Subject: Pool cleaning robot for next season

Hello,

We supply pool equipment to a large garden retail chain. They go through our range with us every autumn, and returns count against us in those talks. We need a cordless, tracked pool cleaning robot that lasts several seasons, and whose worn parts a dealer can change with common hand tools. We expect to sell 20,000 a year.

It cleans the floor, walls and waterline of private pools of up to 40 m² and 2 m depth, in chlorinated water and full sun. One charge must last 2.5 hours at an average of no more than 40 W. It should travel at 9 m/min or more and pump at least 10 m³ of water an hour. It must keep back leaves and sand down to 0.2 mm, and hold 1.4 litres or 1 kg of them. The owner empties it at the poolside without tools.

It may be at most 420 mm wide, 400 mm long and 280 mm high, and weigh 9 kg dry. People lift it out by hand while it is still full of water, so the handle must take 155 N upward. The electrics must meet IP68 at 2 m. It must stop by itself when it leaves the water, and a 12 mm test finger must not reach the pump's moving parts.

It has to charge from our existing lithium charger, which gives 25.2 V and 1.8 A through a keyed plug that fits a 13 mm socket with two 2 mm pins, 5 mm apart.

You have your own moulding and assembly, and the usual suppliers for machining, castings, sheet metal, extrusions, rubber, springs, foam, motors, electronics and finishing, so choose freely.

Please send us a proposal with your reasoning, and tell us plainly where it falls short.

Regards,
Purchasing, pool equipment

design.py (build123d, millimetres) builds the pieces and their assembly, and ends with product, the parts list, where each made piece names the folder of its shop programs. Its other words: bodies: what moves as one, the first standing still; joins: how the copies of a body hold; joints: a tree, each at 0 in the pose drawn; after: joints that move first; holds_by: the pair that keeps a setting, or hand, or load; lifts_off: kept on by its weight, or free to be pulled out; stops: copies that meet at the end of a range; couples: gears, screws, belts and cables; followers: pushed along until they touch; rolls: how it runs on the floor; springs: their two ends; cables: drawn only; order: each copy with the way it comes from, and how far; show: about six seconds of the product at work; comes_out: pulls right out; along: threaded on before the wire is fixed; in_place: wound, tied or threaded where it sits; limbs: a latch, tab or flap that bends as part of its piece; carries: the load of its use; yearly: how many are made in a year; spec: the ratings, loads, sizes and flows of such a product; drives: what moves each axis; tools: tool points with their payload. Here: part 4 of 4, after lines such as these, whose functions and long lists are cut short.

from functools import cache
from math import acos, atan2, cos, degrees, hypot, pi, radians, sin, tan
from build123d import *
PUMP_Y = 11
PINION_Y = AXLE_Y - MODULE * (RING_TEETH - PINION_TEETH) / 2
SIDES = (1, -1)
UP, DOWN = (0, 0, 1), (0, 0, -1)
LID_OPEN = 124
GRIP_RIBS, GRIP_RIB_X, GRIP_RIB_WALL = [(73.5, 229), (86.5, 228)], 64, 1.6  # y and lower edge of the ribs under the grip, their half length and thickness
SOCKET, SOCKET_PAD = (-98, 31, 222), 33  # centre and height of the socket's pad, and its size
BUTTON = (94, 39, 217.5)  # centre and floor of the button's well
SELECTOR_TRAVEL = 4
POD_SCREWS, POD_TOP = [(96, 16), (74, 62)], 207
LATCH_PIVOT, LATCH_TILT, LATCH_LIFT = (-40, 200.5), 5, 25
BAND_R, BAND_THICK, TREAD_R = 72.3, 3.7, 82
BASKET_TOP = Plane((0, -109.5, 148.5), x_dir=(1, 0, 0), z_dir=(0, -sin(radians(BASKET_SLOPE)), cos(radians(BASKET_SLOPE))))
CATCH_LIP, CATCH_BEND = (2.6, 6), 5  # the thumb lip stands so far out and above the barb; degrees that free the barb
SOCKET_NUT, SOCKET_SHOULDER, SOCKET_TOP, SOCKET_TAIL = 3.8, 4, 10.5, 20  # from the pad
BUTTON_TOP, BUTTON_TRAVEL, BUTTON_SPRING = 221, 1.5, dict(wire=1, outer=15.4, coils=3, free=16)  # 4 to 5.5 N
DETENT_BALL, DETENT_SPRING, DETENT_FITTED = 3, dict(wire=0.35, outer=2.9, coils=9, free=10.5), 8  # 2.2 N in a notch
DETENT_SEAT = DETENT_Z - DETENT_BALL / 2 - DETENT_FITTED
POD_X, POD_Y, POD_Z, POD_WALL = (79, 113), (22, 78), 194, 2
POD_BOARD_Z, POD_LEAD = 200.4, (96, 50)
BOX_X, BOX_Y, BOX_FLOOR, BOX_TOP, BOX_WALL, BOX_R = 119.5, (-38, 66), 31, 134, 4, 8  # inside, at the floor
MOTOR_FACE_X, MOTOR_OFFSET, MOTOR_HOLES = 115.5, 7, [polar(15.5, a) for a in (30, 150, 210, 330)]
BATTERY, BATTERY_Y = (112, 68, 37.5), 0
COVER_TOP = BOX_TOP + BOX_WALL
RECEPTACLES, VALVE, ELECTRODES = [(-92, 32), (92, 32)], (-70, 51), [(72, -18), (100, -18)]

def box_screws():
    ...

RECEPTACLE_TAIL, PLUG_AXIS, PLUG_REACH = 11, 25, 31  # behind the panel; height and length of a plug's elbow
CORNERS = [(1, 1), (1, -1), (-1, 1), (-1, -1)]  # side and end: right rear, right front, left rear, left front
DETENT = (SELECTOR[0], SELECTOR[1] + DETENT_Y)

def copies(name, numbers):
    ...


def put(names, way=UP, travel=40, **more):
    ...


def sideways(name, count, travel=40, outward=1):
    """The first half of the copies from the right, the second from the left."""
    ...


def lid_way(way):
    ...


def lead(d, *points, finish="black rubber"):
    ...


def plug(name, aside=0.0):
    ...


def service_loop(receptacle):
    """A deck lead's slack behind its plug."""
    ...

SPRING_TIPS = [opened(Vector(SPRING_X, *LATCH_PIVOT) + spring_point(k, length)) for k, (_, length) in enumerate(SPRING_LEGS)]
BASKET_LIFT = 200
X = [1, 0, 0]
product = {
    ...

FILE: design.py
    "springs": [
        {"copy": "Button spring-1", "from": ["hull", [*BUTTON[:2], POD_TOP]], "to": ["button", [*BUTTON[:2], BUTTON_TOP - 2]]},
        {"copy": "Detent spring-1", "from": ["selector", [*DETENT, DETENT_SEAT]], "to": ["detent", [*DETENT, DETENT_SEAT + DETENT_FITTED]]},
        {"copy": "Latch spring-1", "from": ["lid", SPRING_TIPS[0]], "to": ["latch", SPRING_TIPS[1]]},
    ],
    # Rails: VBAT, 18 to 25.2 V from the pack through a 5 A fuse. Behind the drive switch, VDRIVE feeds two H-bridges (0.5 A each at rated torque, limited to 1.1 A)
    # and the pump's own driver (2 A at most). VDRIVE is dead while the robot is off, and a comparator drops it, without the controller, when the electrodes
    # are in air, the button is pressed or its lead is broken. The electrodes carry only alternating current, a square wave from the controller; if it stops, VDRIVE drops too.
    # A step-down converter gives 3.3 V, 0.5 A for the controller with its radio and the motion sensor.
    # The encoders and the pod hang on a switched branch of it, which the sleeping controller only pulses to read the button.
    # In cleaning the pump takes 27 W (21 W at its shaft), each track 4.5 W and the controller 1 W: 37 W, or 3.3 hours from 93% of the pack's 130 Wh.
    # Leads, each with a keyed plug on the main board: battery (plus, minus, thermistor); each gearmotor (two motor wires, encoder supply, ground and two
    # phases); pump (plus, minus, speed command, speed pulses); water electrodes; charging socket (25.2 V, 1.8 A, through a diode and a switch that conducts only
    # from 0 to 45 C); pod (3.3 V, ground, button, the selector's place as a voltage, two lamps). The last two pass the box's cover by differently coded plugs.
    # The leads of the cover lie in loops, so that it can be lifted while they are plugged in.
    "cables": [
        *(lead(d, ((-BATTERY[0] / 2, -24 + 3 * k, 55), (-1, 0, 0)), ((-82, -24 + 3 * k, 78), UP), ((-68 + 2 * k, -27 + 3 * k, 103), (1, -0.3, 0)), plug("battery", 3.96 * (k - 1)), finish=f"{colour} rubber")
          for k, (d, colour) in enumerate(((1.2, "white"), (2, "black"), (2, "red")))),
        *(lead(3, ((s * (MOTOR_FACE_X - 82), PINION_Y + 2, 80), (-s, 0, 0)), ((s * 18, 54, 97), UP), ((s * 34, 44, 120), (s * 0.6, -1, 0)), ((s * 47, 24, 114), (0, -1, -0.6)), plug(name)) for s, name in zip(SIDES, ("right motor", "left motor"))),
        lead(3, ((12.5, PUMP_Y - 21.7, 112), (0.5, -0.87, 0)), ((34, -19, 118), (1, 0.2, 0.2)), ((70, -8, 122), (1, 0, 0)), ((86, -17, 114), (0, -0.7, -0.7)), ((70, -27, 106), (-1, 0, 0)), ((50, -29, 106), (-1, 0, 0)), plug("pump")),
        *(lead(1.5, ((x, y - 4, BOX_TOP - 1), (0, -1, -0.3)), ((106 + 3 * k, -32, 110), DOWN), ((94, -32, 62 - 3 * k), (-1, 0, 0)), ((81 - 3 * k, -32, 82), UP), ((64, -33, 100 - 2 * k), (-1, 0, 0)),
               plug("electrodes", 2.5 * (k - 0.5)), finish="white rubber") for k, (x, y) in enumerate(ELECTRODES)),
        *(lead(3.2, ((x, y, COVER_TOP - RECEPTACLE_TAIL), DOWN), ((s * 96, y - 16, 112), (s * 0.3, -1, -0.3)), ((s * 108, 0, 90), DOWN), ((s * 94, -2, 72), (-s, 0, 0)), ((s * 79, -4, 92), UP), ((s * 66, -7, 110), (-s, -0.2, 0)), plug(name))
          for s, name, (x, y) in zip((-1, 1), ("charger", "pod"), RECEPTACLES)),
        lead(4, ((*SOCKET[:2], SOCKET[2] - SOCKET_TAIL), DOWN), ((-104, 49, 183), (-0.5, 1, -0.2)), *service_loop(RECEPTACLES[0])),
        lead(4, ((*POD_LEAD, POD_BOARD_Z), DOWN), ((*POD_LEAD, POD_Z), DOWN), ((105, 58, 179), (0.7, 0.7, -0.2)), *service_loop(RECEPTACLES[1])),
    ],
    "order": [
        {"put": ["Chassis-1"]},
        *sideways("Roller bush", 4),
        *({"group": f"roller {k}", "steps": [{"put": [f"Roller core-{k}"]}, put(f"Roller skin-{k}", (s, 0, 0), 130)]} for k, (s, _) in enumerate(CORNERS, 1)),
        *(step for k in (1, 2) for step in ({"group": f"roller pair {k}", "steps": [{"put": [f"Roller hanger-{k}"]}, put(f"@roller {k}", X), put(f"@roller {k + 2}", (-1, 0, 0))]}, put(f"@roller pair {k}", DOWN, 70))),
        put(copies("Hanger screw", 4), UP, 60),
        put(["Scraper-1", *copies("Drain flap", 2)], DOWN),
        put(copies("Drain washer", 2), DOWN),
        put(copies("Floor screw", 6), DOWN),
        *sideways("Roller gear", 4, 50),
        *sideways("Roller screw", 4, 60),
        *sideways("Axle", 4),
        *sideways("Axle washer", 4, 20, -1),
        *sideways("Axle screw", 4, 25, -1),
        *sideways("Filler panel", 2),
        *sideways("Filler screw", 4, 50, -1),
        *({"group": f"{name} drive", "steps": [{"put": [f"Gearmotor-{k}", f"Gearmotor shaft-{k}"]}, put(f"{name.title()} bracket-1", (s, 0, 0), 85), put(copies("Gearmotor screw", range(4 * k - 3, 4 * k + 1)), (s, 0, 0))]}
          for k, (name, s) in enumerate(zip(("right", "left"), SIDES), 1)),
        {"group": "box cover", "steps": [
            {"put": ["Box cover-1"]},
            put("Pump seal-1"), put("Pump seal-2"),
            put([*copies("Receptacle seal", 2), "Air valve-1", *copies("Electrode seal", 2)]),
            put(["Receptacle-1", "Charger receptacle-1", *copies("Electrode", 2)]),
            put([*copies("Receptacle nut", 2), "Valve nut-1", *copies("Ring terminal", 2), "Heat plate-1"], DOWN),
            put(copies("Electrode nut", 2), DOWN),
            put(["Pump motor-1", "Pump shaft-1"], DOWN, 80),
            put(copies("Pump screw", 3), DOWN, 50)]},
        {"group": "motor unit", "steps": [
            {"put": ["Motor box-1"]},
            *(put(f"Drive seal-{k}", (1 if k < 3 else -1, 0, 0)) for k in range(1, 5)),
            *sideways("Shaft bush", 2),
            put(["Battery-1", "Ballast-1"], UP, 120),
            put([*copies("Ballast washer", 2), "Desiccant-1"], UP, 110), put(copies("Ballast screw", 2), UP, 110),
            put("Battery pad-1", UP, 80), put("Battery strap-1", UP, 80), put(copies("Strap screw", 2), UP, 80),
            *({"put": [f"@{name} drive"], "path": [[-s * 43, 0, 0], [0, 0, 80]]} for name, s in zip(("right", "left"), SIDES)),
            put(copies("Bracket screw", 4), UP, 80),
            put("Main board-1", UP, 70), put(copies("Board screw", 4), UP, 70),
            put("Box gasket-1"),
            put("@box cover", UP, 50),
            put(copies("Cover screw", len(box_screws()))),
            put("Float-1", (0, 1, 0)),
            put("Impeller-1"), put("Impeller washer-1"), put("Impeller nut-1"), put("Pump duct-1", UP, 70), put(copies("Duct screw", 3), UP, 70),
            *sideways("Pinion", 2), *sideways("Pinion washer", 2), *sideways("Pinion nut", 2)]},
        put("@motor unit", UP, 110),
        put(copies("Box foot screw", 4), DOWN),
        {"group": "pod", "steps": [{"put": ["Control pod-1"]}, put("Indicator board-1", DOWN), {"put": ["Potting-1"], "in_place": "poured"}]},
        {"group": "button", "steps": [{"put": ["Button-1"]}, put("Magnet-1", DOWN)]},
        {"group": "slider", "steps": [{"put": ["Magnet slider-1"]}, put("Magnet-2", DOWN), put("Detent spring-1"), put("Detent ball-1")]},
        {"group": "deck", "steps": [
            {"put": ["Deck-1"]},
            put("Charging socket-1", DOWN),
            put(["Outlet panel-1", "Socket nut-1", "Selector-1"]),
            put("Panel screw-1"),
            put("@slider", DOWN), put("@button", DOWN),
            put(["Selector screw-1", "Button spring-1"], DOWN),
            put("@pod", DOWN), put(copies("Pod screw", 2), DOWN),
            put("Socket cap-1"),
            {"put": ["Tether-1"], "in_place": "threaded"},  # its lower eye goes on before the cap, and the strap is then bent over
            put("Tether washer-1"), put("Tether screw-1")]},
        {"group": "latch", "steps": [{"put": ["Latch carrier-1"]}, put("Latch spring-1", lid_way(UP)), put("Latch-1", lid_way((0, 1, 0.6))), put("Latch pin-1", X, 115)]},
        {"group": "lid", "steps": [{"put": ["Lid-1"]}, put("@latch", lid_way((0, 1, 0.2))), put(copies("Carrier screw", 2), lid_way(DOWN))]},
        {"group": "upper body", "steps": [
            {"put": ["Body shell-1"]},
            put("Handle liner-1", UP, 60), put("@deck", UP, 60), put([*copies("Deck screw", 4), *copies("Liner screw", 2)], DOWN, 120),
            put("@lid", (0, -0.8, -0.6), 50), *sideways("Hinge pin", 2)]},
        put("@upper body", UP, 130),
        *sideways("Shell screw", 8),
        put(["Plug-1", "Charger plug-1"], UP, 12),  # reached through the basket's bay
        *(step for k, (s, _) in enumerate(CORNERS, 1) for step in (
            {"group": f"wheel {k}", "steps": [{"put": [f"Wheel-{k}"]}, put(f"Outer bush-{k}", (s, 0, 0)), put(f"Inner bush-{k}", (-s, 0, 0))]}, put(f"@wheel {k}", (s, 0, 0), 45))),
        *sideways("Wheel washer", 4), *sideways("Wheel screw", 4), *sideways("Track", 2, 45), *sideways("Wheel cover", 4),
        {"group": "basket floor", "steps": [{"put": ["Basket floor-1"]}, put("Inlet flap-1"), put(copies("Flap washer", 3)), put(copies("Flap screw", 3))]},
        {"group": "basket", "steps": [
            {"put": ["Basket cage-1"]},
            # The panels lie in the mould, and the cage is moulded onto them
            *(put(name, DOWN, 130) for name in ("Top mesh-1", "Front mesh-1", "Rear mesh-1", *copies("Side mesh", 2))),
            put(copies("Eyelet", 2), BASKET_TOP.z_dir), put("Basket handle-1"), put(copies("Handle screw", 2), DOWN, 100),
            put("@basket floor", DOWN), *sideways("Floor pin", 2, 25)]},
        put("@basket", UP, BASKET_LIFT),
    ],
    "show": [
        {"move": {"basket": BASKET_LIFT}, "seconds": 0.7},
        {"move": {"catch": CATCH_BEND}, "seconds": 0.1},
        {"move": {"basket floor": 80}, "seconds": 0.4},
        {"move": {"basket floor": 0}, "seconds": 0.4},
        {"move": {"catch": 0}, "seconds": 0.1},
        {"move": {"basket": 0}, "seconds": 0.6},
        {"move": {"latch": LATCH_LIFT}, "seconds": 0.2},
        {"move": {"lid": -LID_OPEN}, "seconds": 0.9},
        {"move": {"latch": 0, "selector": SELECTOR_TRAVEL, "button": BUTTON_TRAVEL}, "seconds": 0.3},
        {"move": {"button": 0}, "seconds": 0.2},
        {"move": {"right track": -280, "left track": -280, "roll": radians(280) * (BAND_R + BAND_THICK / 2), "impeller": 2160}, "seconds": 2, "steady": True},
        {"move": {"right track": -140, "left track": -140, "roll": radians(140) * (BAND_R + BAND_THICK / 2), "impeller": 3240}, "seconds": 1, "steady": True},
    ],
    "rolls": {"along": [0, 1, 0], "wheels": []},
    "carries": [{"on": ["Basket floor-1"], "newtons": 10}],
    "spec": {"grams": 7800, "volts": 21.6, "watts": 40, "ip": 68, "run_hours": 2.5,
             "loads": [{"on": "Deck-1", "newtons": 155, "way": [0, 0, 1], "at": [0, *GRIP_RIBS[0]]}]},  # lifted by the handle, full of water
}
